**Hand-over after the customer visit: paint spray gun**

The customer is a tool wholesaler who supplies joiners, small metal shops and decorators. They want a hand-held, low-pressure air spray gun with its own paint cup, for furniture, radiators and railings. A round spray is enough. They expect to sell 20,000 a year.

**Use**
- Thinned enamels, varnishes and water-based paints. Thinners reach everything the paint reaches.
- The cup takes 0.75 litre of thinned paint with a fifth of its volume left empty.
- Air must start before the paint and stop after it, because spits spoil the work.
- The user sets the paint by hand, from nothing to full flow.
- One finger works it all day: at most 20 N at full flow.
- It is washed every evening. Cap, nozzle and needle must come out with ordinary spanners.

**Air**
- 2.0 to 3.5 bar from a regulator. Their compressors give 180 litres a minute of free air.
- Their hoses end in a G1/4 (ISO 228) female coupling that seals on a 60 degree inner cone. The gun carries the male thread.

**Size and handling**
- At most 300 mm high, for the shelves of their service vans.
- At most 850 g empty.
- Stands upright on a bench unaided when empty, and hangs from the 8 mm bar in their spray booths.

**Safety**
- Every part that can come under pressure holds 1.5 times the highest working pressure without leaking or lasting deformation.
- Any pressure left on the paint must be gone three minutes after the user lets go, with no action on his part.

**Price**
- They will pay a price that leaves us about €25 for the complete gun, ex works. They would rather lose functions than go above it.

---

## What the brief asks of the gun

- **Pressure:** 3.5 bar working, 5.25 bar proof.
- **Cup:** 0.75 / 0.8 = 0.94 litre at the brim.
- **Lift:** with the cup below the nozzle, paint climbs about 220 mm. At a density of 1.2 that takes 0.026 bar before anything flows.
- **Sequence:** air, paint, paint off, air off, all from one finger at 20 N or less.

## Getting thick paint up to the nozzle

| Choice | Option | Verdict |
|---|---|---|
| Paint feed | Vented cup, paint sucked up | The cap's weak suction must first supply 0.026 bar of lift; little is left for thick paint |
| | Cup on top | Feeds well, but the gun cannot stand on its cup |
| | **Cup below, under air pressure** | Chosen |
| Air valve | Separate valve beside the needle | Second bore, stem and linkage; costs more |
| | **Poppet sliding on the needle** | Chosen: one line of bores, one trigger contact |
| Body | Milled from bar | Too much cutting for €25 |
| | Pressure die | Needs a slanted slide for the grip beside those for the head |
| | **Gravity die** | Chosen: simpler tool, enough for 20,000 a year |

Air and paint meet inside a hornless cap. Air reaches it mostly through four 1.5 mm holes in the nozzle's flange, 7.1 mm² in all. If they took all of 160 l/min (3.2 g/s), the jets would contract to 0.8 of the holes and run at about 107 m/s, which costs 0.3 bar. The 0.05 mm gap round the flange passes some air too, so I count on 0.2 to 0.3 bar. A branch upstream of the holes feeds the cup, so the cup stands that much above the mixing point, several times the lift.

The cap's outlet is 2.4 mm. Without losses its 4.5 mm² would pass about 240 l/min at 3.5 bar. With the losses in valve, ducts and flange I estimate 160.

## Air first, paint second

The trigger pushes a brass plunger back along the needle. An O-ring on its head leaves a 45 degree seat and air flows. After 1.3 mm the plunger picks up a collar on the needle and draws it back another 3 mm. On release the needle shuts first.

The needle's 20 degree taper reaches 2.55 mm past its seat, so 3 mm clears the 1.3 mm bore completely. The needle's tail stops on an M5×0.8 screw: 3 / 0.8 = 3.75 turns of the knob run from full flow to none. The screw goes in from inside the bush, and its piston cannot pass the bush's floor.

At full stroke the needle spring gives 17.6 N and the valve spring 12.3 N. Air at 3.5 bar adds 0.35 × π/4 × (6.2² − 3²) = 8 N. The finger pulls about 51 mm below the pivot and the plunger is met about 15 mm below it, so the finger feels about 11 N plus seal drag.

## A cup that holds pressure and lets it go

The cup is 110 mm across and 155 mm tall, and holds about 1.08 litres. An 85 mm cup for 0.94 litre would need about 200 mm and take the gun past 300 mm.

Its wall is 1.5 mm aluminium: about 60,000 mm² × 1.5 mm × 2.68 g/cm³ = 240 g. In 1 mm steel it would weigh 470 g and break the mass limit.

At 3.5 bar the thread carries 0.35 × π/4 × 64² = 1.1 kN. A domed floor leaves a gutter round the edge, and the dip tube is cranked forward into it.

The cup fills and empties through an open 2.2 mm port in the lid. A non-return ball there would keep the pressure between passes, but it would need a fine bleed to let it go, and would trap it once paint clogged the bleed. For a litre of air the port alone has a time constant of 0.001 m³ / (0.8 × 3.8 mm² × 199 m/s) = 1.7 s. The 3 mm² slot past the lid washer, the drillings and the cap slow the air further, so I estimate about 10 seconds until the cup is empty. If the user opens early, the gasket's 0.6 mm squeeze is gone after an eighth of a turn, while the cup stays on its thread for more than two turns.

## Ducts that a drill can reach

Air rises in a 9.3 mm drilling through the grip, passes the valve, climbs to a 6.8 mm duct in the bridge and comes down to a ring chamber round the nozzle. Every duct is straight, starts at an outer face and stays within 12 diameters. Two set screws shut the open ends. The bridge duct runs level with the trigger's pivot, so the pivot is a pair of cast pegs: a through pin would cut the duct.

## Pieces, materials and processes

No rubber stands in the paint; PTFE, metal seats, thread sealant and a polyethylene gasket seal it.

| Piece | Material | Process | What it asks of the shape |
|---|---|---|---|
| Body | A356 aluminium | Gravity die-cast, machined, powder coated | 1.5° draft, straight drillings |
| Lid | A380 aluminium | Die-cast, thread and seats turned, powder coated | Stock on seal faces |
| Cup | 5052-H32 aluminium | Spun, floor formed after the last anneal, necked, thread rolled, polished | Round corners, one wall |
| Nozzle, cap, ring, plunger, packing box | C360 brass | Turned; flats and holes after | Thread reliefs |
| Connector, packing nut | C360 brass | Turned from hexagon bar | Standard spanner sizes |
| Nipple, bush | 11SMnPb30 steel | Turned from hexagon bar, zinc plated | As above |
| Needle | 304 stainless | Headed from wire, taper turned | Small collar |
| Springs | 304 stainless | Coiled | Clear of solid |
| Screw, knob | 6061-T6 aluminium | Turned, anodised | Pressed pin |
| Trigger | S355 sheet, 2 mm | Blanked, formed, blackened | One thickness |
| Dip tube | 5052-H32 aluminium | Bent | 30 mm radius |
| Packing, cap washer | PTFE | Turned | Simple sections |
| Gasket | Closed-cell polyethylene foam | Die-cut | Flat ring |
| Badge | PA6 | Moulded | Draft |

Bought: O-rings, set screws, lid washer and nut, tube union, 50-mesh strainer.

## Building it from both ends

1. Screw plugs, nipple and packing box into the body with sealant.
2. From the front, fit nozzle, washer, cap and ring. Add the packing and its nut, then close the trigger's ears over the pegs.
3. From behind, slide in the plunger with its O-rings, the needle and the springs, then the bush with screw and knob.
4. From below, fit connector, neck O-ring, lid, washer, nut and gasket, then tube with strainer, and the cup.
5. Glue on the badge. Test for leaks, spray and shut-off.

## Check against the brief

| Target | Verdict |
|---|---|
| 0.75 l with a fifth free | Met: 1.08 l, 31% free |
| Height 300 mm | Met: 272 mm to the top of the hook |
| Mass 850 g | To be weighed: estimate 750 g |
| Stands empty | Met: the foot reaches 49 mm from the cup's axis; the other 510 g would have to centre 72 mm behind it to tip the gun; only the grip, the nipple and the small pieces round the bush lie about that far back, while lid, connector and nozzle sit on or ahead of the axis |
| Hangs from 8 mm bar | Met: 10 mm mouth |
| Finger force 20 N | To be tested: estimate 14 N with drag |
| Air before and after paint | Met: 1.3 mm lead; to be tested for spits while the cup fills |
| Paint from nothing to full | Met: 0 to 3 mm stroke |
| G1/4 with 60° cone | Met: 13.16 × 1.337 mm male thread, cone from 9.5 to 5 mm |
| 2.0 to 3.5 bar on 180 l/min | To be tested: estimate 105 to 160 l/min over that range |
| Thinners | To be tested on the gasket's foam, the strainer, the powder coat, the thread sealant and the neck ring |
| 5.25 bar proof | To be tested |
| Pressure gone in 3 minutes | To be tested: about 10 seconds through the open port; missed if dried paint shuts it |
| Washing with ordinary spanners | Met: 8 and 12 mm |
| €25 | Not costed: to be priced with the relief valve, port shield and second way out before release; served by the round-spray cap, single valve line, gravity die and spun cup |

**Weak spots, and what must change**
- The cup's floor is the doubtful part at proof pressure: I estimate 120 MPa. That holds if spinning leaves the floor hard (about 190 MPa yield) and fails if it is left annealed (about 90). So the floor is formed after the last anneal but before the neck, while its tool still fits inside, and its hardness is checked in every batch.
- The gun depends on the regulator: guarding the cup on an unregulated line is missed. The lid needs a relief valve that stays shut at 3.5 bar and keeps the cup below 5.25 on such a line; it adds cost and some grams. To be worked out are the highest line pressure, a bore that passes all the air the port then lets in, the valve's place on the lid and a seat that paint can't glue shut.
- The open port lets the cup's pressure go between passes. At every pull, paint may come up to a few seconds after the air, latest when the cup is nearly empty, and may spit, unless the user first fills the cup on air alone. If trials show spits, the port, slot and drillings to the cup must be widened so that it fills sooner.
- Tipped almost flat while it empties, a full cup can push paint through the port into the air ducts. The port needs a shield, still to be designed.
- Paint that dries in the port, or in the 1 mm deep slot behind the lid washer, can shut the cup's way out. The gun then stops spraying, but air that enters the cup through the open nozzle is trapped when the needle shuts. Port and slot must be flushed at every evening's wash. But the brief allows no action by the user, so the lid also needs a second way out, apart from the first and shielded from paint.
- All paint control lies in 3 mm of stroke, and the first millimetre opens almost half the bore. If users find that too coarse, the needle needs a slimmer taper and a longer stroke.
- The ring in the lid's neck meets thinner vapour, and white spirit swells EPDM badly. So it is of FKM, like the gun's other rings; its swelling in the customer's other thinners still needs a soak test.

The model that follows has no relief valve, port shield or second way out, and the floor's hardness is only assumed. All these hold up its release, because the user carries this cup under pressure.

design.py (build123d, millimetres) builds the pieces and their assembly, and ends with product, the parts list, where each made piece names the folder of its shop programs. Its other words: bodies: what moves as one, the first standing still; joins: how the copies of a body hold; joints: a tree, each at 0 in the pose drawn; holds_by: the pair that keeps a setting, or hand, or load; lifted: off the floor for this move; stops: copies that meet at the end of a range; followers: pushed along until they touch; springs: their two ends; order: each copy with the way it comes from, and how far; show: about six seconds of the product at work; comes_out: pulls right out; yearly: how many are made in a year; spec: the ratings, loads, sizes and flows of such a product; lead: screwed in along its way.

FILE: design.py
"""Low-pressure paint spray gun: internal-mix cap, pressure-fed screw-on cup, poppet air valve round the needle."""
from functools import cache
from math import cos, radians, sin, sqrt, tan, tau

from build123d import *


# In the gun, x runs along the needle from the cup's axis and z up from the needle.
# Turned pieces stand along their own Z; their outlines are rising lists of (diameter, z).
needle_z = 227.5  # above the floor
draft, point = 1.5, 0.3  # point: length of a drill's tip, in diameters

# Threads: major diameter, pitch
inlet_thread = (13.16, 1.337)  # G1/4, ISO 228, 55 degree flanks
ring_thread, screw_thread, gland_thread = (22, 1), (5, 0.8), (6, 0.75)
nozzle_thread, port_thread, nipple_thread, port_l = (8, 1), (10, 1), (10, 0.75), 12  # port_l: length of a stud in the body
rear_plug, top_plug = ((8, 1.25), 6), ((4, 0.7), 4)  # ISO 4026 screws that shut two drillings: thread, length

# Body: a pressure die would need a slanted slide for the grip beside those for the head, so it is cast in a gravity die
side = 8.5  # half its thickness
top_z, bridge_z, base_z, foot_z = 19, 7, -14.5, -104.5
bush_x, back_x, guide_x, gland_x, head_x, neck_x, nose_x = -82.5, -78, -47.5, -17, 11.4, 15, 23.5
heel, toe = (-112.5, 17.5), (-80, 16.5)  # the grip's edges: x at its foot, rake
groove_count, groove_pitch, groove_z = 10, 5.7, -38
inlet_rake, inlet_at = 20, (-105.8, 0, -107)
boss_d, base_d, nose_r = 14, 26, 10.7
pivot, peg_d, peg_y = (-38, 13), 5.4, 11.7
badge_at, badge_d, badge_t = (-68, -11), 21, 1.6
spigot_d, spigot_l, key_y, key_l, flat_x = 17.9, 9, 7.35, 5.5, 6.5  # two flats keep the lid from turning, a third passes the cup's air
chamber_d, chamber_x = 16.5, 19.5  # ring chamber round the nozzle
valve_d, seat_x, guide_d, step_x = 7, -61.8, 6.2, -55.2  # bores of the air valve and of its seal, and their rear ends
valve_seat, nozzle_seat = 1, 0.5  # depths of the 45 degree seats
guide_lead, port_lead = 0.4, 0.25
duct_z, transfer_x, transfer_angle, transfer_l, jet_r, branch_x = 13, -58.1, 62, 23, 6.6, 7.8  # air drillings
paint_x, paint_bore = -10, 7  # the paint chamber's rear end and bore

# Nozzle, cap and ring
washer_t = 1
nozzle_l, nozzle_stud, nozzle_af, nozzle_bore, orifice_d = 18.5, 10, 8, 4.5, 1.3
flange_z, flange_t, jet_d, jet_count = 5, 2, 1.5, 4
cap_d, cap_l, snout_d, cap_band = 16, 17.5, 5.8, (7.5, 12)
cap_rim, cap_flange, outlet_d = 20.4, 4, 2.4
ring_x, ring_d, ring_l, ring_band = 18, 26, 12.5, (2.5, 10.3)

# Needle, trigger and fittings
needle_d, web_x = 3, -34  # web_x: where the trigger meets the plunger
air_lead, stroke, collar_d, collar_t = 1.3, 3, 5, 1.2  # the plunger's travel with air alone, then the needle's; the needle's collar
plunger_d, plunger_bore, plunger_l, seal_z = guide_d - 0.06, needle_d + 0.1, 31, -15.4  # seal_z: its O-ring
groove_w, groove_depth = 1.5, 0.85  # for the sliding O-rings of 1 mm cord
poppet_d, poppet_root, poppet_lip, poppet_z = 8.2, 5.2, 6.7, seat_x - 0.55 - web_x  # the air valve's head, groove, lip and ring
sheet, channel_y, ear_y, ear_r, swing, free_swing = 2, 4.7, side + 0.3, 5, 16.4, 9.3  # free_swing: forward, off the plunger
gland_af, gland_l, gland_head = 8, 15, 3
box_l, box_nose, pocket_d, pocket_l, packing_l, slot = 7, 6.8, 5, 4, 2.5, (1.5, 1)  # packing box, its pocket and driving slot
bush_af = 12
bush_head, screw_l, knob_d, knob_t, knob_l = 5.5, 22.2, 12.5, 3, 6
bush_l, well_d, well_z, floor_z = 10, 7.4, 5, -1  # in the bush: seat of the valve spring, and stop of the screw
piston_d, piston_l, pin_d = 5.6, 3.2, 3.5  # the screw's head inside the bush, and its pin in the knob
needle_spring, valve_spring = (5, 0.7, 9, 15.8), (7.1, 0.7, 8, 21.4)  # outside, wire, coils, free length; of opposite hands
nipple_af, nipple_head, nipple_l, nipple_bore = 14, 4.5, 16, 5

# Cup, lid and pick-up
cup_d, cup_h, shoulder_z, cup_band = 110, 155, (106, 127.5), (6, 11)
cup_wall, cup_dome, cup_neck = 1.5, 16, 64
cup_pitch, cup_turns, ridge_z, ridge_h, ridge_crest, ridge_play = 5, 3.5, 133, 1.3, 1.4, 0.25  # thread rolled into the neck's wall, 45 degree flanks
lid_d, lid_z, skirt_h, crown_h, neck_d = 74, 137.5, 23.5, 31.5, 29.5
web_h, web_t, neck_bore, seal_d, seal_h = 27, 5, 18.8, 23, 1.55
vent_x, vent_d = 8, 2.2  # open port in the lid's web, through which the cup fills and empties
gasket_bore, gasket_t, gasket_squeeze = 56, 2, 0.6
connector_af, connector_l, connector_thread_l, connector_waist, paint_d = 12, 68, 34, 8, 5.2
tube_d, tube_bore, tube_grip = 6, 4, 8
tube_h, tube_drop, tube_reach, tube_angle, tube_radius = 136, 29, 45, 30, 30  # cranked to the front of the cup's gutter

cap_knurl, ring_knurl, knob_knurl, cup_knurl = (cap_d, 60, 0.25), (ring_d, 85, 0.65), (knob_d, 30, 0.4), (cup_d, 200, 0.25)


def half_section(outline):
    with BuildSketch(Plane.XZ) as sketch:
        Polygon(*[(d / 2, z) for d, z in outline], align=None)
    return sketch.sketch


def turned(outside, inside=None, hexagon=None):
    """A round piece between two outlines; hexagon: its bar, across flats."""
    inside = inside or [(0, outside[0][1]), (0, outside[-1][1])]
    with BuildPart() as piece:
        revolve(half_section(outside + inside[::-1]), Axis.Z)
        if hexagon:
            with BuildSketch():
                RegularPolygon(hexagon / 2, 6, major_radius=False)
            extrude(amount=100, both=True, mode=Mode.INTERSECT)
    return piece.part


def flat_ring(bore, outside, thickness):
    return turned([(outside, 0), (outside, thickness)], [(bore, 0), (bore, thickness)])


def flutes(d, count, depth):
    """Section of a straight knurl."""
    tooth = ((-0.12, 0.02), (0.12, 0.02), (0.5, depth))  # share of a pitch, depth
    return [((d / 2 - low) * cos(a := tau * (k + share) / count), (d / 2 - low) * sin(a)) for k in range(count) for share, low in tooth]


def knurled(piece, knurl, band):
    """The piece with a knurl between the two heights of band."""
    with BuildPart() as part:
        add(piece)
        with BuildSketch(Plane.XY.offset(band[0])):
            Circle(knurl[0] / 2 + 1)
            Polygon(*flutes(*knurl), align=None, mode=Mode.SUBTRACT)
        extrude(amount=band[1] - band[0], mode=Mode.SUBTRACT)
    return part.part


def hex_head(af, z0, z1):
    """Outline of a hexagon with chamfered corners."""
    return [(af - 0.4, z0), (af * 1.2, z0 + af * 0.08), (af * 1.2, z1 - af * 0.08), (af - 0.4, z1)]


def stud(thread, shoulder, tip):
    """Outline of a male thread with its relief and chamfer."""
    (d, pitch), way = thread, 1 if tip > shoulder else -1
    root, relief = d - 1.4 * pitch, shoulder + way * (2 if pitch >= 1 else 1.5)
    return [(root, shoulder), (root, relief), (d, relief), (d, tip - way * 0.7 * pitch), (root, tip)][::way]


def drilled(d, depth, thread=None, start=0, end=0):
    """What a drill and a tap take out."""
    mouth = [(thread[0], -4), (thread[0], end), (d, end)] if thread else [(d, -4)]
    return turned([*mouth, (d, depth)], [(0, -4), (0, depth + point * d)])


def ridge(d, crest, z, turns, skip=0.0):
    """A right-hand ridge of the cup's thread on the diameter d, from the height z, less so many turns at each end."""
    r, foot = d / 2 - 0.2, crest / 2 + ridge_h + 0.2
    with BuildPart() as helix:
        with BuildLine():
            Helix(cup_pitch, cup_pitch * (turns - 2 * skip), d / 2)
        with BuildSketch(Plane.XZ):
            Polygon((r, -foot), (d / 2 + ridge_h, -crest / 2), (d / 2 + ridge_h, crest / 2), (r, foot), align=None)
        sweep(is_frenet=True)
    return Pos(0, 0, z + skip * cup_pitch) * Rot(0, 0, 360 * skip) * helix.part


def shape(*corners):
    """A flat outline through corners (x, y) or (x, y, radius)."""
    with BuildSketch() as sketch:
        Polygon(*[c[:2] for c in corners], align=None)
        for x, y, radius in (c for c in corners if len(c) > 2):
            fillet(sketch.vertices().sort_by_distance((x, y, 0))[0], radius)
    return sketch.sketch


def plate(outline, half, *rounds):
    """A drafted slab on the middle plane; rounds: a radius, then points (x, z) near the edges that take it (none: all)."""
    with BuildPart() as slab:
        extrude(Plane.XZ * outline, half, dir=(0, -1, 0), taper=draft)
        for radius, *spots in rounds:
            rim = slab.faces().sort_by(Axis.Y)[0].edges()
            fillet([rim.sort_by_distance((x, -half, z))[0] for x, z in spots] or rim, radius)
        mirror(about=Plane.XZ)
    return slab.part


def aim(at, angle):
    """A plane at a point of the gun, whose Z points so many degrees up from +X."""
    return Plane(at, x_dir=(0, 1, 0), z_dir=(cos(radians(angle)), 0, sin(radians(angle))))


def raked(edge, z, ahead=0.0):
    """The point (x, z) on an edge of the grip, or so far ahead of it."""
    return edge[0] + ahead + (z - foot_z) * tan(radians(edge[1])), z


# Body
inlet, rear = aim(inlet_at, 90 - inlet_rake), aim((bush_x, 0, 0), 0)
base = aim((0, 0, base_z - spigot_l), 90)
nose, face = aim((nose_x, 0, 0), 180), aim((chamber_x, 0, 0), 180)
duct, transfer = aim((back_x, 0, duct_z), 0), aim((transfer_x, 0, valve_d / 2), -transfer_angle).offset(-transfer_l)
top_seat, bush_seal = transfer.offset(1.3), port_thread[0] + 0.2
cones = [(aim((seat_x - valve_seat, 0, 0), 0), valve_d, valve_seat), (aim((step_x - guide_lead, 0, 0), 0), guide_d, guide_lead),
         (face, nozzle_thread[0], nozzle_seat), (rear, bush_seal, port_lead)]  # rim, bore, length
nose_outside = stud(ring_thread, neck_x, nose_x)
drillings = {  # each from an outer face and within 12 diameters: mouth, drill, depth, thread, its start and end
    "bridge duct": (duct, 6.8, 68, rear_plug[0], 0, rear_plug[1] + 2),
    "transfer": (transfer, 3.3, transfer_l + 1.4, top_plug[0], 1.3, top_plug[1] + 2.4),
    "cap feed": (aim((chamber_x, 0, jet_r), 169).offset(-4), 3.2, 35),
    "cup feed": (aim((nose_x, 0, -jet_r), 180), 2.3, nose_x - branch_x),
    "cup branch": (aim((branch_x, 0, base_z - spigot_l), 90), 2.3, spigot_l - base_z - jet_r),
    "connector": (base, 9, port_l + 3.5, port_thread, 0, port_l + 1.5),
    "paint": (base, paint_d, spigot_l + 13),
    "nozzle": (nose, paint_bore, nose_x - paint_x, nozzle_thread, nose_x - chamber_x + nozzle_seat, nose_x - paint_x - 1.5),
    "gland": (nose, 5.2, nose_x - gland_x + 3.5, gland_thread, nose_x - paint_x + 0.5, nose_x - gland_x + 1.5),
    "grip duct": (inlet, 9.3, 108.5, nipple_thread, 0, port_l + 1.5),
    "bush seal": (rear, bush_seal, 1.8),
    "bush": (rear, 9, seat_x - bush_x - valve_seat, port_thread, 2, bush_l + 1.5),
    "valve": (rear, valve_d, step_x - bush_x - guide_lead),
    "guide": (rear, guide_d, guide_x - bush_x + 2),
}


def blended(trunk, *branches):
    """The trunk with each branch (solid, radius) filleted onto it."""
    with BuildPart() as part:
        add(trunk)
        for branch, radius in branches:
            add(branch)
            fillet(part.edges(Select.NEW), radius)
    return part.part


@cache
def body_form():
    """The outside of the casting, less the nose and spigot, which are machined."""
    frame = shape((back_x, top_z), (back_x, -17), raked(toe, -17, 0.2), (*raked(toe, bridge_z, 0.2), 1.5), (-head_x, bridge_z, 1), (-head_x, base_z + 1.5),
                  (head_x, base_z + 1.5), (head_x, -4), (neck_x + 0.5, 2), (12.5, top_z))
    grip = shape(raked(heel, foot_z), raked(toe, foot_z), raked(toe, -2), raked(heel, -2))
    hook = shape((-73, 17), (-39.5, 17), (-34, 37.5, 1), (-20, 37, 60), (-9.7, 35, 2), (-9.7, 29, 2), (-3.3, 29, 2), (-2, 38.7, 2), (-30, 46, 85), (-58.3, 42, 2))
    thumb_spur = shape((-103.5, -10, 1), (-103.5, -12.2, 1), (-84.2, -16.5, 6), (-87.3, -26), (-81, -26), (-80, -10))
    finger_spur = shape((-72, -58.3), (-44.5, -58.5, 1.5), (-44, -55.3, 1.5), (-70, -49.6))
    packing_boss = shape((gland_x, 9), (gland_x, -5, 1.5), (-9, -5), (-9, 9))
    land = shape(raked(toe, -4, -2), raked(toe, -16.5, -2), (*raked(toe, -15.5, 1), 1), raked(toe, -4, 1))  # under the plunger's boss
    peg = turned([(peg_d + 0.1, side - 3), (peg_d - 0.1, peg_y - 0.5), (peg_d - 1, peg_y)])
    with BuildPart() as form:
        add(blended(plate(frame, side, (5, (-30, top_z)), (3, (-25, bridge_z), (head_x, -8)), (1.2, (back_x, 0), (neck_x, 8))),
                    (plate(hook, 3.5, (0.8,)), 1.2)))
        add([plate(packing_boss, 5, (1,)), plate(land, 3, (0.4,))])
        add(blended(plate(grip, side, (7, raked(toe, -50)), (4, raked(heel, -50))),
                    (plate(thumb_spur, 5.5, (0.8,)), 2), (plate(finger_spur, 4.5, (1.2,)), 2.5)))
        add(turned([(base_d, base_z), (base_d, base_z + 2.5), (12, base_z + 7.5)]))  # seat for the lid
        with BuildSketch():  # the head swells into the nose
            add(shape((-6, 0), (neck_x, 0), (neck_x, nose_r), (12, nose_r, 6), (4, side, 40), (-6, side - 0.8)))
        revolve(axis=Axis.X)
        add(Plane.YZ * turned([(boss_d, bush_x), (boss_d, back_x + 4)]))
        add(Plane.YZ * turned([(12.5, guide_x - 7), (12.5, guide_x - 1), (11, guide_x - 0.4), (1, guide_x)]))
        add(Plane.YZ * Pos(0, 13.5) * turned([(6, 10), (6, 13.6), (4.5, 14.1), (0.5, 14.3)]))  # button over the nose
        add(inlet * turned([(boss_d, 0), (boss_d, 8)]))
        with Locations(Plane.XZ * Pos(*pivot)), Locations(Rot(0, 0, 0), Rot(180, 0, 0)):
            add(peg)
        with BuildSketch(Plane.XZ.offset(side)):
            with Locations([raked(heel, groove_z - k * groove_pitch, 12.5) for k in range(groove_count)]):
                SlotOverall(17.5, 2.8)
            with Locations([raked(heel, z, 13.5) for z in (groove_z + 7.5, groove_z - groove_count * groove_pitch)]):
                SlotOverall(18.5, 1.2)
        grooves = extrude(amount=-0.4, taper=30, mode=Mode.SUBTRACT)
        mirror(grooves, Plane.XZ, mode=Mode.SUBTRACT)
    return form.part


def grip_pocket():
    """Lightens the grip from its foot."""
    with BuildPart() as core:
        for z, x, length, width in ((foot_z - 0.5, -89.9, 14, 11.5), (-14, -60.3, 8, 7.5)):
            with BuildSketch(Plane.XY.offset(z)), Locations((x, 0)):
                SlotOverall(length, width)
        loft()
        fillet(core.faces().sort_by(Axis.Z)[-1].edges(), 2)
    return core.part


def make_body():
    with BuildPart() as body:
        add([body_form(), Plane.YZ * turned(nose_outside), base * turned([(spigot_d, 0), (spigot_d, spigot_l)])])
        with BuildSketch(base):
            Circle(spigot_d)
            Rectangle(2 * key_y, spigot_d + 1, mode=Mode.SUBTRACT)
        extrude(amount=key_l, mode=Mode.SUBTRACT)
        with Locations((flat_x, 0, base_z)):
            Box(5, spigot_d, spigot_l + 1, align=(Align.MIN, Align.CENTER, Align.MAX), mode=Mode.SUBTRACT)
        add([grip_pocket(), Plane.YZ * turned([(chamber_d, chamber_x), (chamber_d, nose_x)])], mode=Mode.SUBTRACT)
        add([mouth * drilled(*sizes) for mouth, *sizes in drillings.values()], mode=Mode.SUBTRACT)
        add([rim * turned([(d + 2 * length, 0), (d, length)]) for rim, d, length in cones], mode=Mode.SUBTRACT)
    return body.part


def make_badge():
    with BuildPart() as badge:
        with BuildSketch(Plane.XZ):
            add(shape((0, 0), (badge_d / 2, 0), (badge_d / 2 - 0.3, badge_t - 0.4, 1), (badge_d / 4, badge_t, 30), (0, badge_t)))
        revolve(axis=Axis.Z)
    return badge.part


# Air nipple
nipple_outside = [*stud(inlet_thread, -nipple_head, -nipple_l), *hex_head(nipple_af, -nipple_head, 0), *stud(nipple_thread, 0, port_l)]
nipple_inside = [(9.5, -nipple_l), (nipple_bore, (9.5 - nipple_bore) / 2 / tan(radians(30)) - nipple_l), (nipple_bore, port_l)]  # 60 degree hose cone


def make_nipple():
    return turned(nipple_outside, nipple_inside, nipple_af)


# Fluid nozzle, whose cone seals metal to metal, and the cap's washer
cap_x = nose_x + washer_t
hex_z, bore_z = flange_z + flange_t, 14
orifice_z = bore_z + point * (nozzle_bore - orifice_d)
nozzle_outside = [*stud(nozzle_thread, -nozzle_seat, -nozzle_stud), (nozzle_thread[0], -nozzle_seat), (10.5, 1.25 - nozzle_seat), (10.5, flange_z),
                  (chamber_d - 0.1, flange_z), (chamber_d - 0.1, hex_z - 0.3),
                  (chamber_d - 0.7, hex_z), (9, hex_z), (9, nozzle_l - 6), (2.2, nozzle_l)]
nozzle_inside = [(nozzle_bore, -nozzle_stud), (nozzle_bore, bore_z), (orifice_d, orifice_z), (orifice_d, nozzle_l)]
cap_washer = (chamber_d + 0.1, cap_rim, washer_t)  # bore, outside, thickness


def make_nozzle():
    with BuildPart() as nozzle:
        add(turned(nozzle_outside, nozzle_inside))
        with BuildSketch(Plane.XY.offset(hex_z)):
            Circle(chamber_d / 2)
            RegularPolygon(nozzle_af / 2, 6, major_radius=False, mode=Mode.SUBTRACT)
        extrude(amount=nozzle_l, mode=Mode.SUBTRACT)
        with PolarLocations(jet_r, jet_count):
            Hole(jet_d / 2)
    return nozzle.part


def make_cap_washer():
    return flat_ring(*cap_washer)


# Air cap and retaining ring
cap_outside = [(cap_rim, 0), (cap_rim, cap_flange), (cap_d - 0.8, cap_flange), (cap_d - 0.8, cap_band[0]), (cap_d, cap_band[0]), (cap_d, cap_band[1]),
               (snout_d, 14.7), (snout_d, cap_l - 0.8), (snout_d - 1.6, cap_l)]
cap_inside = [(chamber_d, 0), (chamber_d, 3), (12.5, 3), (12.5, 10.5), (4, 10.5 + point * 8.5), (4, 15), (outlet_d, 15 + point * (4 - outlet_d)), (outlet_d, cap_l)]
lip_z = cap_x + cap_flange - ring_x
ring_outside = [(ring_d - 2.2, 0), (ring_d - 1.4, 0.4), (ring_d - 1.4, ring_band[0]), (ring_d, ring_band[0]), (ring_d, ring_band[1]), (19.5, ring_l)]
ring_relief = [(ring_thread[0] + 0.2, 7), (ring_thread[0] + 0.2, 9)]
ring_lip = [(ring_thread[0] - 1.1, 9), (ring_thread[0] - 1.1, lip_z), (cap_d + 0.5, lip_z), (cap_d + 0.5, ring_l)]


def make_air_cap():
    return knurled(turned(cap_outside, cap_inside), cap_knurl, cap_band)


def make_ring():
    return knurled(turned(ring_outside, [(ring_thread[0], 0), (ring_thread[0], 7), *ring_relief, *ring_lip]), ring_knurl, (0, ring_l))


# Needle: the plunger picks up its collar once the air is open, and its tail stops on the adjusting screw
screw_x = bush_x + floor_z + piston_l
needle_x, collar_x = screw_x + stroke, web_x - plunger_l - air_lead
seat_z, collar_z, taper = chamber_x + orifice_z - needle_x, collar_x - needle_x, 2 * tan(radians(10))
needle_outside = [(needle_d - 0.6, 0), (needle_d, 0.3), (needle_d, collar_z - collar_t), (collar_d, collar_z - collar_t), (collar_d, collar_z), (needle_d, collar_z),
                  (needle_d, seat_z - (needle_d - orifice_d) / taper), (0.4, seat_z + (orifice_d - 0.4) / taper)]


def make_needle():
    return turned(needle_outside)


# Plunger: a poppet that slides on the needle and finds its own seat
head_z, needle_seal_z = poppet_z - groove_w / 2 - 1, -2.5
plunger_outside = [(5.5, -plunger_l), (5.5, head_z), (poppet_d, head_z), (poppet_d, poppet_z), (poppet_lip, poppet_z), (poppet_lip, poppet_z + 2),
                   (plunger_d, poppet_z + 2), (plunger_d, -0.3), (plunger_d - 0.4, 0)]


def groove(root, z):
    return root, z - groove_w / 2, z + groove_w / 2


plunger_grooves = [groove(poppet_root, poppet_z), (4.6, poppet_z + 1.5, -19), groove(guide_d - 2 * groove_depth, seal_z)]  # valve ring, waist, seal ring
needle_groove, tail_bore = groove(needle_d + 2 * groove_depth, needle_seal_z), (needle_d + 0.3, 4 - plunger_l)


def make_plunger():
    root, low, high = needle_groove
    with BuildPart() as plunger:
        add(turned(plunger_outside, [(tail_bore[0], -plunger_l), tail_bore, (plunger_bore, tail_bore[1]), (plunger_bore, low), (root, low), (root, high),
                                     (plunger_bore, high), (plunger_bore, 0)]))
        add([Pos(0, 0, z0) * flat_ring(d, poppet_d + 1, z1 - z0) for d, z0, z1 in plunger_grooves], mode=Mode.SUBTRACT)
    return plunger.part


# Packing, its box, which is screwed in from the nose, and its nut
box_x, gland_bore = paint_x - point * (paint_bore - box_nose), needle_d + 0.2
packing_x, cone_l = box_x + pocket_l - packing_l, point * (pocket_d - gland_bore)
box_outside = [(box_nose, 0), (box_nose, 1.8), (nozzle_thread[0], 2.4), (nozzle_thread[0], box_l)]
packing_outside = [(pocket_d, 0), (pocket_d, packing_l), (gland_bore, packing_l + cone_l)]  # the pocket's cone presses it onto the needle
gland_outside = [*hex_head(gland_af, -gland_l, gland_head - gland_l), *stud(gland_thread, gland_head - gland_l, -2.5), (pocket_d - 0.15, -2.4), (pocket_d - 0.15, 0)]

def make_packing_box():
    with BuildPart() as box:
        add(turned(box_outside, [(pocket_d, 0), (pocket_d, pocket_l), (gland_bore, pocket_l + cone_l), (gland_bore, box_l)]))
        with BuildSketch(Plane.XY.offset(box_l)):
            Rectangle(nozzle_thread[0] + 1, slot[0])
        extrude(amount=-slot[1], mode=Mode.SUBTRACT)
    return box.part


def make_packing():
    return turned(packing_outside, [(needle_d, 0), (needle_d, packing_l + cone_l)])


def make_packing_nut():
    return turned(gland_outside, [(gland_bore, -gland_l), (gland_bore, 0)], gland_af)


# Rear bush, adjusting screw and springs. The screw goes in from inside: its piston stops on the bush's floor at full flow.
bush_outside = [*hex_head(bush_af, -bush_head, 0), *stud(port_thread, 0, bush_l)]
bush_inside = [(screw_thread[0], -bush_head), (screw_thread[0], floor_z), (piston_d, floor_z), (piston_d, well_z - 0.35), (piston_d + 0.4, well_z),
               (well_d, well_z), (well_d, bush_l)]

knob_z, screw_root, screw_relief = knob_l - screw_l, screw_thread[0] - 1.1, 1.5
screw_outside = [(pin_d - 0.4, -screw_l), (pin_d + 0.06, 0.8 - screw_l), (pin_d + 0.06, knob_z), (screw_thread[0] - 0.8, knob_z), (screw_thread[0], knob_z + 0.4),
                 (screw_thread[0], -piston_l), (piston_d - 0.05, -piston_l), (piston_d - 0.05, 0)]  # knurled pin and piston
screw_grooves = [(screw_root, -piston_l - screw_relief, -piston_l), groove(piston_d - 1.6, -piston_l / 2)]  # relief, O-ring
knob_outside = [(knob_d - 1, 0), (knob_d, 0.5), (knob_d, knob_t), (7, knob_t), (screw_thread[0], knob_l)]
needle_spring_l, valve_spring_l = collar_x - collar_t - screw_x, web_x + head_z - bush_x - well_z


def make_bush():
    return turned(bush_outside, bush_inside, bush_af)


def make_adjusting_screw():
    with BuildPart() as screw:
        add(turned(screw_outside))
        add([Pos(0, 0, z0) * flat_ring(d, piston_d, z1 - z0) for d, z0, z1 in screw_grooves], mode=Mode.SUBTRACT)
    return screw.part


def make_knob():
    return knurled(turned(knob_outside, [(pin_d, 0), (pin_d, knob_l)]), knob_knurl, (0, knob_l))


def make_spring(sizes=needle_spring, length=needle_spring_l):
    return flat_ring(sizes[0] - 2 * sizes[1], sizes[0], length)


def make_valve_spring():
    return make_spring(valve_spring, valve_spring_l)


# Trigger, in the gun's frame
notch_w, eye_d = needle_d + 0.8, peg_d + 0.6


def trigger_form(grow, ears):
    """The solid that the sheet wraps, or with grow = sheet its outside; ears: half the room between the ears."""
    with BuildSketch(Plane.XZ) as profile:
        add(shape((-60, 30), (-60, -70), (-6, -70), (-6, -65), (web_x - 1.5, -44.3, 9), (web_x, -8, 50), (web_x, 4, 5), (-28, 9, 5), (-28, 30)))
        offset(amount=grow, kind=Kind.INTERSECTION)
    with BuildSketch(Plane.YZ) as front:
        half = [(channel_y, -80), (channel_y, -4, 5), (ears, 6, 5), (ears, 22)]
        add(shape(*half, *[(-y, *rest) for y, *rest in half[::-1]]))
        offset(amount=grow, kind=Kind.INTERSECTION)
    with BuildPart() as form:
        extrude(profile.sketch, 20, both=True)
        extrude(front.sketch, 70, both=True, mode=Mode.INTERSECT)
        fillet([e for e in form.edges() if e.center().X > web_x - 3 and abs(e.center().Y) > 1 and -62 < e.center().Z < 21], 2.2 + grow)
    return form.part


def make_trigger(ears=ear_y):
    x, z = pivot
    with BuildPart() as trigger:
        add(trigger_form(sheet, ears))
        add(trigger_form(0, ears), mode=Mode.SUBTRACT)
        with BuildSketch(Plane.XZ):
            add(shape((x - ear_r, z), (-42, 4, 20), (-40, -8, 40), (-40.8, -43, 13), (-29, -53, 6), (-22.5, -48.5), (-29, -40), (-29, 2.5), (web_x - 1, 2.5, 1), (x + ear_r, 8, 5), (x + ear_r, z)))
            with Locations(pivot):
                Circle(ear_r)
                Circle(eye_d / 2, mode=Mode.SUBTRACT)
        extrude(amount=20, both=True, mode=Mode.INTERSECT)
        with BuildSketch(Plane.YZ), Locations((0, 2)):
            SlotCenterToCenter(7, notch_w, rotation=90)
        extrude(amount=-60, mode=Mode.SUBTRACT)
    return trigger.part


# Lid
lid_h = needle_z + base_z - lid_z
seat_h = cup_h + gasket_t - gasket_squeeze - lid_z
lid_bore, relief_h = cup_neck + 2 * ridge_play, seat_h - 1.5 * cup_pitch
lid_major = lid_bore + 2 * ridge_h
lid_mouth = [(lid_major + 0.4, 0), (lid_bore, ridge_h + 0.2)]
lid_relief = [(lid_major + 0.3, relief_h), (lid_major + 0.3, seat_h)]  # holds the gasket
groove_h = ridge_z + cup_pitch / 2 - lid_z + ridge_play - 0.02  # the lid's thread, whose lower flank carries the cup
lid_recess = [(neck_bore - 1, lid_h - seal_h), (seal_d, lid_h - seal_h), (seal_d, lid_h)]  # for the O-ring


def lid_casting(stock):
    """The lid as cast, with so much stock on its two ends, the gasket's seat and the thread."""
    bore = lid_bore / 2 - 0.4
    with BuildPart() as lid:
        with BuildSketch(Plane.XZ):
            add(shape((bore, -2 * stock), (lid_d / 2 + 0.2, -2 * stock), (lid_d / 2 - 0.2, skirt_h, 1.2), (neck_d / 2, crown_h, 2.5), (base_d / 2, lid_h + stock),
                      (neck_bore / 2, lid_h + stock), (neck_bore / 2 - 1.1, web_h + web_t, 1), (5.2, web_h + web_t), (5.5, web_h), (11, web_h), (13, web_h + 1.3, 2),
                      (gasket_bore / 2, skirt_h - 0.3, 1), (gasket_bore / 2 + 0.3, seat_h - stock), (bore - 0.7, seat_h - stock, 0.8)))  # inside
        revolve(axis=Axis.Z)
        with BuildSketch(Plane.YZ):  # flats for the body's spigot
            key_top = lid_h - spigot_l + key_l - 0.8
            add(shape((key_y - 0.6, web_h + web_t), (11, web_h + web_t), (10, key_top), (key_y + 0.4, key_top)))
            mirror(about=Plane.YZ)
        extrude(amount=5.5, both=True)
        with BuildSketch(Plane.XY.offset(web_h)), Locations((10, 0)):  # lead the air past the washer
            SlotOverall(7, 3.2)
        extrude(amount=1, taper=10, mode=Mode.SUBTRACT)
    return lid.part


def make_lid():
    with BuildPart() as lid:
        add(lid_casting(0.5))
        add([turned([(lid_d + 1, -2), (lid_d + 1, 0), *lid_mouth, (lid_bore, relief_h), *lid_relief]),
             turned([*lid_recess, (base_d + 1, lid_h), (base_d + 1, lid_h + 1)])], mode=Mode.SUBTRACT)
        for turn in range(4):
            add(ridge(lid_bore, ridge_crest, groove_h + turn * cup_pitch, 1), mode=Mode.SUBTRACT)
        add(Pos(vent_x, 0, web_h) * drilled(vent_d, web_t + 2), mode=Mode.SUBTRACT)
    return lid.part


gasket = (gasket_bore + 1, lid_major, gasket_t)


def make_gasket():
    return flat_ring(*gasket)


# Cup
def cup_line():
    """The inside of the cup's wall, from the middle of its domed floor to the rim."""
    r, neck = cup_d / 2 - cup_wall, cup_neck / 2 - cup_wall
    with BuildLine(Plane.XZ) as line:
        FilletPolyline((0, cup_dome), (26, cup_dome), (45, cup_wall), (r, cup_wall), (r, shoulder_z[0]), (neck, shoulder_z[1]), (neck, cup_h), radius=[55, 4.5, 4.5, 8, 6])
    return line.wire()


def cup_shell():
    """The cup before its thread is rolled."""
    with BuildPart() as cup:
        revolve(Face(cup_line().offset_2d(cup_wall, side=Side.LEFT)), Axis.Z)
    return knurled(cup.part, cup_knurl, cup_band)


def make_cup():
    with BuildPart() as cup:
        add([cup_shell(), ridge(cup_neck, ridge_crest, ridge_z, cup_turns)])
        add(ridge(cup_neck - 2 * cup_wall, ridge_crest - 0.9, ridge_z, cup_turns, skip=0.01), mode=Mode.SUBTRACT)
    return cup.part


# Connector and dip tube. The tube is turned to the front, then clamped by a 6 mm compression union (DIN 3861, 60 degree cone).
connector_z = needle_z + base_z - spigot_l
union_z, olive_d = connector_z - connector_l, 8
tube_z = union_z + tube_grip
waist = (connector_waist, connector_thread_l - connector_l, -8)
connector_outside = [*stud(port_thread, waist[1], -connector_l)[:2], (port_thread[0], waist[1]), waist[:2], waist[::2], *hex_head(connector_af, waist[2], -2),
                     (connector_af - 0.4, 0), *stud(port_thread, 0, port_l)]
connector_inside = [(olive_d - 0.4, -connector_l), (tube_d + 0.1, 1.3 - connector_l), (tube_d + 0.1, tube_grip - connector_l), (paint_d, tube_grip - connector_l), (paint_d, port_l)]
crank_h, tube_end = tube_reach / tan(radians(tube_angle)), Pos(tube_reach, 0, -tube_h)


def make_connector():
    return turned(connector_outside, connector_inside, connector_af)


def make_dip_tube():
    with BuildPart() as tube:
        with BuildLine():
            FilletPolyline((0, 0, 0), (0, 0, -tube_drop), (tube_reach, 0, -tube_drop - crank_h), tube_end.position, radius=tube_radius)
        with BuildSketch():
            Circle(tube_d / 2)
            Circle(tube_bore / 2, mode=Mode.SUBTRACT)
        sweep()
    return tube.part


# Bought pieces
lid_washer, nut_af, nut_h = (10.5, 20, 2), 16, 5  # ISO 7089 M10, ISO 8675 M10x1
olive = [(6.27, -3.5), (olive_d, -2), (olive_d, -0.35), (6.27, 1.15)]
union_af, union_ends = 12, (-4.5, 7)


def make_nut():
    return turned(hex_head(nut_af, 0, nut_h), [(port_thread[0], 0), (port_thread[0], nut_h)], nut_af)


def make_olive():
    return turned(olive, [(tube_d, olive[0][1]), (tube_d, olive[-1][1])])


def make_union_nut():
    inside = [(olive[0][0], union_ends[0]), *olive[:2], (port_thread[0], olive[1][1]), (port_thread[0], union_ends[1])]
    return turned(hex_head(union_af, *union_ends), inside, union_af)


def make_strainer():
    """A push-on thimble, from the tube's mouth; 50-mesh gauze, which is not drawn, spans its floor and three windows."""
    with BuildPart() as strainer:
        add(turned([(7, -2), (9, -1), (9, 20)], [(5, -2), (5, -1.2), (7.6, -0.6), (7.6, 13), (tube_d - 0.1, 13), (tube_d - 0.1, 20)]))
        with Locations((0, 0, 6)), PolarLocations(4, 3):
            Box(3, 4.5, 12, mode=Mode.SUBTRACT)
    return strainer.part


def set_screw(thread, length):
    with BuildPart() as screw:
        add(turned([(0.8 * thread[0], -length), (thread[0], 0.6 - length), (thread[0], 0)]))
        with BuildSketch():
            RegularPolygon(thread[0] / 4, 6, major_radius=False)
        extrude(amount=-0.4 * length, mode=Mode.SUBTRACT)
    return screw.part


def o_ring(bore, cord):
    return Torus((bore + cord) / 2, cord / 2)


if __name__ == "__main__":
    gun, tube = Pos(0, 0, needle_z), Pos(0, 0, tube_z)

    def on_needle(x):
        return gun * Plane.YZ.offset(x).location

    assembly = Compound(children=[
        gun * make_body(),  # Body-1
        gun * duct.location * Rot(180, 0, 0) * set_screw(*rear_plug),  # Rear plug-1
        gun * top_seat.location * Rot(180, 0, 0) * set_screw(*top_plug),  # Top plug-1
        gun * Plane.XZ.offset(side).location * Pos(*badge_at) * make_badge(),  # Badge-1
        gun * inlet.location * make_nipple(),  # Nipple-1
        on_needle(box_x) * make_packing_box(),  # Packing box-1
        on_needle(chamber_x) * make_nozzle(),  # Nozzle-1
        on_needle(nose_x) * make_cap_washer(),  # Cap washer-1
        on_needle(cap_x) * make_air_cap(),  # Air cap-1
        on_needle(ring_x) * make_ring(),  # Ring-1
        on_needle(packing_x) * make_packing(),  # Packing-1
        on_needle(packing_x) * make_packing_nut(),  # Packing nut-1
        on_needle(needle_x) * make_needle(),  # Needle-1
        on_needle(web_x) * make_plunger(),  # Plunger-1
        on_needle(web_x + needle_seal_z) * o_ring(3, 1),  # Needle O-ring-1
        on_needle(web_x + seal_z) * o_ring(4.5, 1),  # Plunger O-ring-1
        on_needle(web_x + poppet_z) * o_ring(5, 1.5),  # Valve O-ring-1
        on_needle(screw_x) * make_spring(),  # Spring-1
        on_needle(bush_x + well_z) * make_valve_spring(),  # Valve spring-1
        on_needle(screw_x - piston_l / 2) * o_ring(4, 1),  # Screw O-ring-1
        on_needle(bush_x + 1) * o_ring(8.5, 1),  # Bush O-ring-1
        on_needle(bush_x) * Rot(0, 0, 30) * make_bush(),  # Bush-1
        on_needle(screw_x) * make_adjusting_screw(),  # Adjusting screw-1
        on_needle(screw_x - screw_l) * make_knob(),  # Knob-1
        gun * make_trigger(),  # Trigger-1
        Pos(0, 0, connector_z) * Rot(0, 0, 30) * make_connector(),  # Connector-1
        Pos(0, 0, lid_z + lid_h - seal_h / 2) * o_ring(19, 2),  # Neck O-ring-1
        Pos(0, 0, lid_z) * make_lid(),  # Lid-1
        Pos(0, 0, lid_z + web_h - lid_washer[2]) * flat_ring(*lid_washer),  # Lid washer-1
        Pos(0, 0, lid_z + web_h - lid_washer[2] - nut_h) * make_nut(),  # Lid nut-1
        tube * make_dip_tube(),  # Dip tube-1
        tube * tube_end * make_strainer(),  # Strainer-1
        Pos(0, 0, union_z) * make_olive(),  # Olive-1
        Pos(0, 0, union_z) * make_union_nut(),  # Union nut-1
        Pos(0, 0, lid_z + seat_h - gasket_t) * make_gasket(),  # Gasket-1
        Rot(0, 0, 180) * make_cup(),  # Cup-1
    ])


def threaded(*threads):
    """threads: (thread, male, from, to), the ends as points or as heights on the piece's axis."""
    ends = lambda end: end if isinstance(end, Vector) else (0, 0, end)
    return [{"male": male, "d": d, "pitch": pitch, "from": ends(a), "to": ends(b)} for (d, pitch), male, a, b in threads]


def made(name, material, finish, *threads, **words):
    return {name: {"folder": name.lower().replace(" ", "_"), "material": material, "finish": finish, "threads": threaded(*threads), **words}}


def at(x, z=0):
    return [x, 0, needle_z + z]


orange, copper, brass, steel = "#b4491a paint", "#c8683c anodised", "brass C360", "free-cutting steel 11SMnPb30"
tapped = [(hole[3], False, hole[0].offset(hole[4]).origin, hole[0].offset(hole[5]).origin) for hole in drillings.values() if len(hole) > 3]
turns = 360 * stroke / screw_thread[1]
forward, back, up, down = [1, 0, 0], [-1, 0, 0], [0, 0, 1], [0, 0, -1]
product = {
    "name": "Paint spray gun",
    "yearly": 20000,
    "pieces": {
        **made("Body", "aluminium A356", orange, (ring_thread, True, Vector(neck_x + 2, 0, 0), Vector(nose_x, 0, 0)), *tapped),
        **made("Badge", "PA6", "black plastic"),
        **made("Nipple", steel, "zinc steel", (nipple_thread, True, 1.5, port_l), (inlet_thread, True, -nipple_l, -nipple_head - 2)),
        **made("Nozzle", brass, "brass", (nozzle_thread, True, -nozzle_stud, -2.5)),
        **made("Cap washer", "PTFE", "white plastic"),
        **made("Air cap", brass, "brass"),
        **made("Ring", brass, "brass", (ring_thread, False, 0, 7)),
        **made("Packing box", brass, "brass", (nozzle_thread, True, 2.4, box_l)),
        **made("Packing", "PTFE", "white plastic"),
        **made("Packing nut", brass, "brass", (gland_thread, True, gland_head + 1.5 - gland_l, -2.5)),
        **made("Needle", "stainless steel 304", "stainless steel"),
        **made("Plunger", brass, "brass"),
        **made("Spring", "stainless steel 304", "stainless steel"),
        **made("Valve spring", "stainless steel 304", "stainless steel"),
        **made("Bush", steel, "zinc steel", (port_thread, True, 2, bush_l), (screw_thread, False, -bush_head, floor_z)),
        **made("Adjusting screw", "aluminium 6061-T6", copper, (screw_thread, True, knob_z, -piston_l - screw_relief)),
        **made("Knob", "aluminium 6061-T6", copper),
        **made("Trigger", "structural steel S355", "blackened steel", set=True),
        **made("Connector", brass, "brass", (port_thread, True, 2, port_l), (port_thread, True, -connector_l, connector_thread_l - connector_l)),
        **made("Lid", "aluminium A380", orange),
        **made("Dip tube", "aluminium 5052-H32", "aluminium"),
        **made("Gasket", "foam", "white plastic"),  # dense closed-cell polyethylene, which bears thinners
        # Annealed between its first spinnings; floor and neck are formed last and harden again, here taken as H32
        **made("Cup", "aluminium 5052-H32", "aluminium"),
        # No rubber stands in the paint: the neck's ring meets only its vapour, the others only air
        **{f"{name} O-ring": {"bought": f"ORING {size}", "material": "rubber FKM"}
           for name, size in dict(Needle="3x1", Plunger="4.5x1", Valve="5x1.5", Screw="4x1", Bush="8.5x1", Neck="19x2").items()},
        "Rear plug": {"bought": "ISO4026 M8x6", "material": "stainless steel 304"},
        "Top plug": {"bought": "ISO4026 M4x4", "material": "stainless steel 304"},
        "Lid washer": {"bought": "ISO7089 M10", "material": "stainless steel 304"},
        "Lid nut": {"bought": "ISO 8675 thin hexagon nut M10x1", "material": "stainless steel 304", "finish": "stainless steel", "threads": threaded((port_thread, False, 0, nut_h))},
        "Olive": {"bought": "DIN 3862 double-cone ring for 6 mm tube", "material": brass, "finish": "brass"},
        "Union nut": {"bought": "DIN 3870 union nut LL6, M10x1", "material": brass, "finish": "brass", "threads": threaded((port_thread, False, -2, union_ends[1]))},
        "Strainer": {"bought": "push-on suction strainer for 6 mm tube, 50 mesh (0.3 mm)", "material": "PP", "finish": "white plastic"},
    },
    "bodies": {"gun": ["Body-1"], "trigger": ["Trigger-1"], "plunger": ["Plunger-1", "Needle O-ring-1", "Plunger O-ring-1", "Valve O-ring-1"], "needle": ["Needle-1", "Spring-1"],
               "knob": ["Adjusting screw-1", "Screw O-ring-1", "Knob-1"], "cup": ["Cup-1"]},
    "joins": [["Badge-1", "Body-1", "glue"], ["Knob-1", "Adjusting screw-1", "press"], ["Olive-1", "Dip tube-1", "crimp"], ["Strainer-1", "Dip tube-1", "press"],
              *[[name, "Body-1", "glue"] for name in ("Nipple-1", "Connector-1", "Rear plug-1", "Top plug-1", "Packing box-1")]],
    "joints": [
        {"name": "trigger", "type": "hinge", "on": "gun", "moves": "trigger", "at": at(*pivot), "axis": [0, 1, 0], "range": [-free_swing, swing], "holds_by": "hand"},
        {"name": "air valve", "type": "slide", "on": "gun", "moves": "plunger", "at": at(guide_x), "axis": back, "range": [0, air_lead + stroke]},
        {"name": "needle", "type": "slide", "on": "gun", "moves": "needle", "at": at(packing_x), "axis": back, "range": [0, stroke]},
        {"name": "knob", "type": "screw", "on": "gun", "moves": "knob", "at": at(bush_x), "axis": forward, "pitch": screw_thread[1], "range": [0, turns],
         "holds_by": ["Screw O-ring-1", "Bush-1"]},
        {"name": "cup", "type": "screw", "on": "gun", "moves": "cup", "at": [0, 0, cup_h], "axis": down, "pitch": cup_pitch,
         "range": [0, 360 * (cup_h - lid_z) / cup_pitch], "comes_out": True, "lifted": True, "holds_by": ["Gasket-1", "Cup-1"]},
    ],
    "followers": [{"joint": "air valve", "between": ["Plunger-1", "Trigger-1"], "toward": -1}, {"joint": "needle", "between": ["Needle-1", "Plunger-1"], "toward": -1}],
    "stops": [{"joint": "air valve", "at": 0, "between": ["Valve O-ring-1", "Body-1"]}, {"joint": "trigger", "at": -free_swing, "between": ["Trigger-1", "Lid-1"]},
              {"joint": "needle", "at": 0, "between": ["Needle-1", "Nozzle-1"]}, {"joint": "needle", "at": stroke, "between": ["Needle-1", "Adjusting screw-1"]},
              {"joint": "knob", "at": 0, "between": ["Adjusting screw-1", "Bush-1"]}, {"joint": "knob", "at": turns, "between": ["Adjusting screw-1", "Needle-1"]}],
    "springs": [{"copy": "Spring-1", "from": ["knob", at(screw_x)], "to": ["needle", at(screw_x + needle_spring_l)]},
                {"copy": "Valve spring-1", "from": ["gun", at(bush_x + well_z)], "to": ["plunger", at(web_x + head_z)]}],
    "order": [
        {"put": ["Body-1"]},
        {"put": ["Rear plug-1"], "from": back, "travel": 15},
        {"put": ["Top plug-1"], "from": -transfer.z_dir, "travel": 15},
        {"put": ["Nipple-1"], "from": -inlet.z_dir, "travel": 20},
        *[{"put": [name], "from": forward, "travel": 40} for name in ("Packing box-1", "Nozzle-1", "Cap washer-1", "Air cap-1", "Ring-1")],
        *[{"put": [name], "path": [[-13, 0, 0], [0, -25, 0]]} for name in ("Packing-1", "Packing nut-1")],
        {"put": ["Trigger-1"], "path": [[0, 0, -15], [0, -35, 0]]},
        {"group": "valve", "steps": [{"put": ["Plunger-1"]}, *[{"put": [name], "from": forward, "travel": 32} for name in ("Valve O-ring-1", "Plunger O-ring-1", "Needle O-ring-1")]]},
        *[{"put": [name], "from": back, "travel": 130} for name in ("@valve", "Needle-1")],
        {"group": "screw", "steps": [{"put": ["Adjusting screw-1"]}, {"put": ["Screw O-ring-1"], "from": forward, "travel": 5}]},
        {"group": "bush", "steps": [{"put": ["Bush-1"]}, *[{"put": [name], "from": forward, "travel": 32} for name in ("Bush O-ring-1", "@screw")],
                                    {"put": ["Knob-1"], "from": back, "travel": 8}]},
        *[{"put": [name], "from": back, "travel": 30} for name in ("Spring-1", "Valve spring-1", "@bush")],
        *[{"put": [name], "from": down, "travel": 90} for name in ("Connector-1", "Neck O-ring-1", "Lid-1", "Lid washer-1", "Lid nut-1", "Gasket-1")],
        {"group": "pick-up", "steps": [{"put": ["Dip tube-1"]}, *[{"put": [name], "from": up, "travel": 16} for name in ("Union nut-1", "Olive-1")],
                                       {"put": ["Strainer-1"], "from": down, "travel": 22}]},
        {"put": ["@pick-up"], "from": down, "travel": 12},
        {"put": ["Cup-1"], "path": [[0, 0, -20], [20, 0, 0], [0, 0, -135]], "lead": cup_pitch, "at": [0, 0, cup_h]},
        {"put": ["Badge-1"], "from": [0, -1, 0], "travel": 10},
    ],
    "show": [{"move": {"trigger": swing}, "seconds": 1}, {"move": {"trigger": 0}, "seconds": 0.7}, {"move": {"knob": 540}, "seconds": 1.5},
             {"move": {"trigger": 11.5}, "seconds": 0.8}, {"move": {"trigger": 0}, "seconds": 0.6}, {"move": {"knob": 0}, "seconds": 1.4}],

    "spec": {
        "size": [None, cup_d, 272], "mates": [["Nipple-1", "G1/4"]],
        "work": [{"drive": "trigger", "by": "finger", "out": "needle", "travel": stroke}],
        "loads": [{"in": "Cup-1", "bar": 3.5}, {"in": "Body-1", "bar": 3.5}, {"joint": "trigger", "newtons": 100}],
        "flows": [{"of": "air", "bar": 3.5, "in": Vector(0, 0, needle_z) + inlet.offset(5 - nipple_l).origin, "out": at(cap_x + cap_l - 1), "open": {"trigger": swing}, "shut": {"trigger": 0}, "bore": 2.2},
                  {"of": "paint", "bar": 3.5, "in": (Pos(0, 0, tube_z) * tube_end * Pos(0, 0, 3)).position, "out": at(chamber_x + nozzle_l - 0.2), "open": {"trigger": swing}, "shut": {"trigger": 0}, "bore": 1.2}],
    },
}
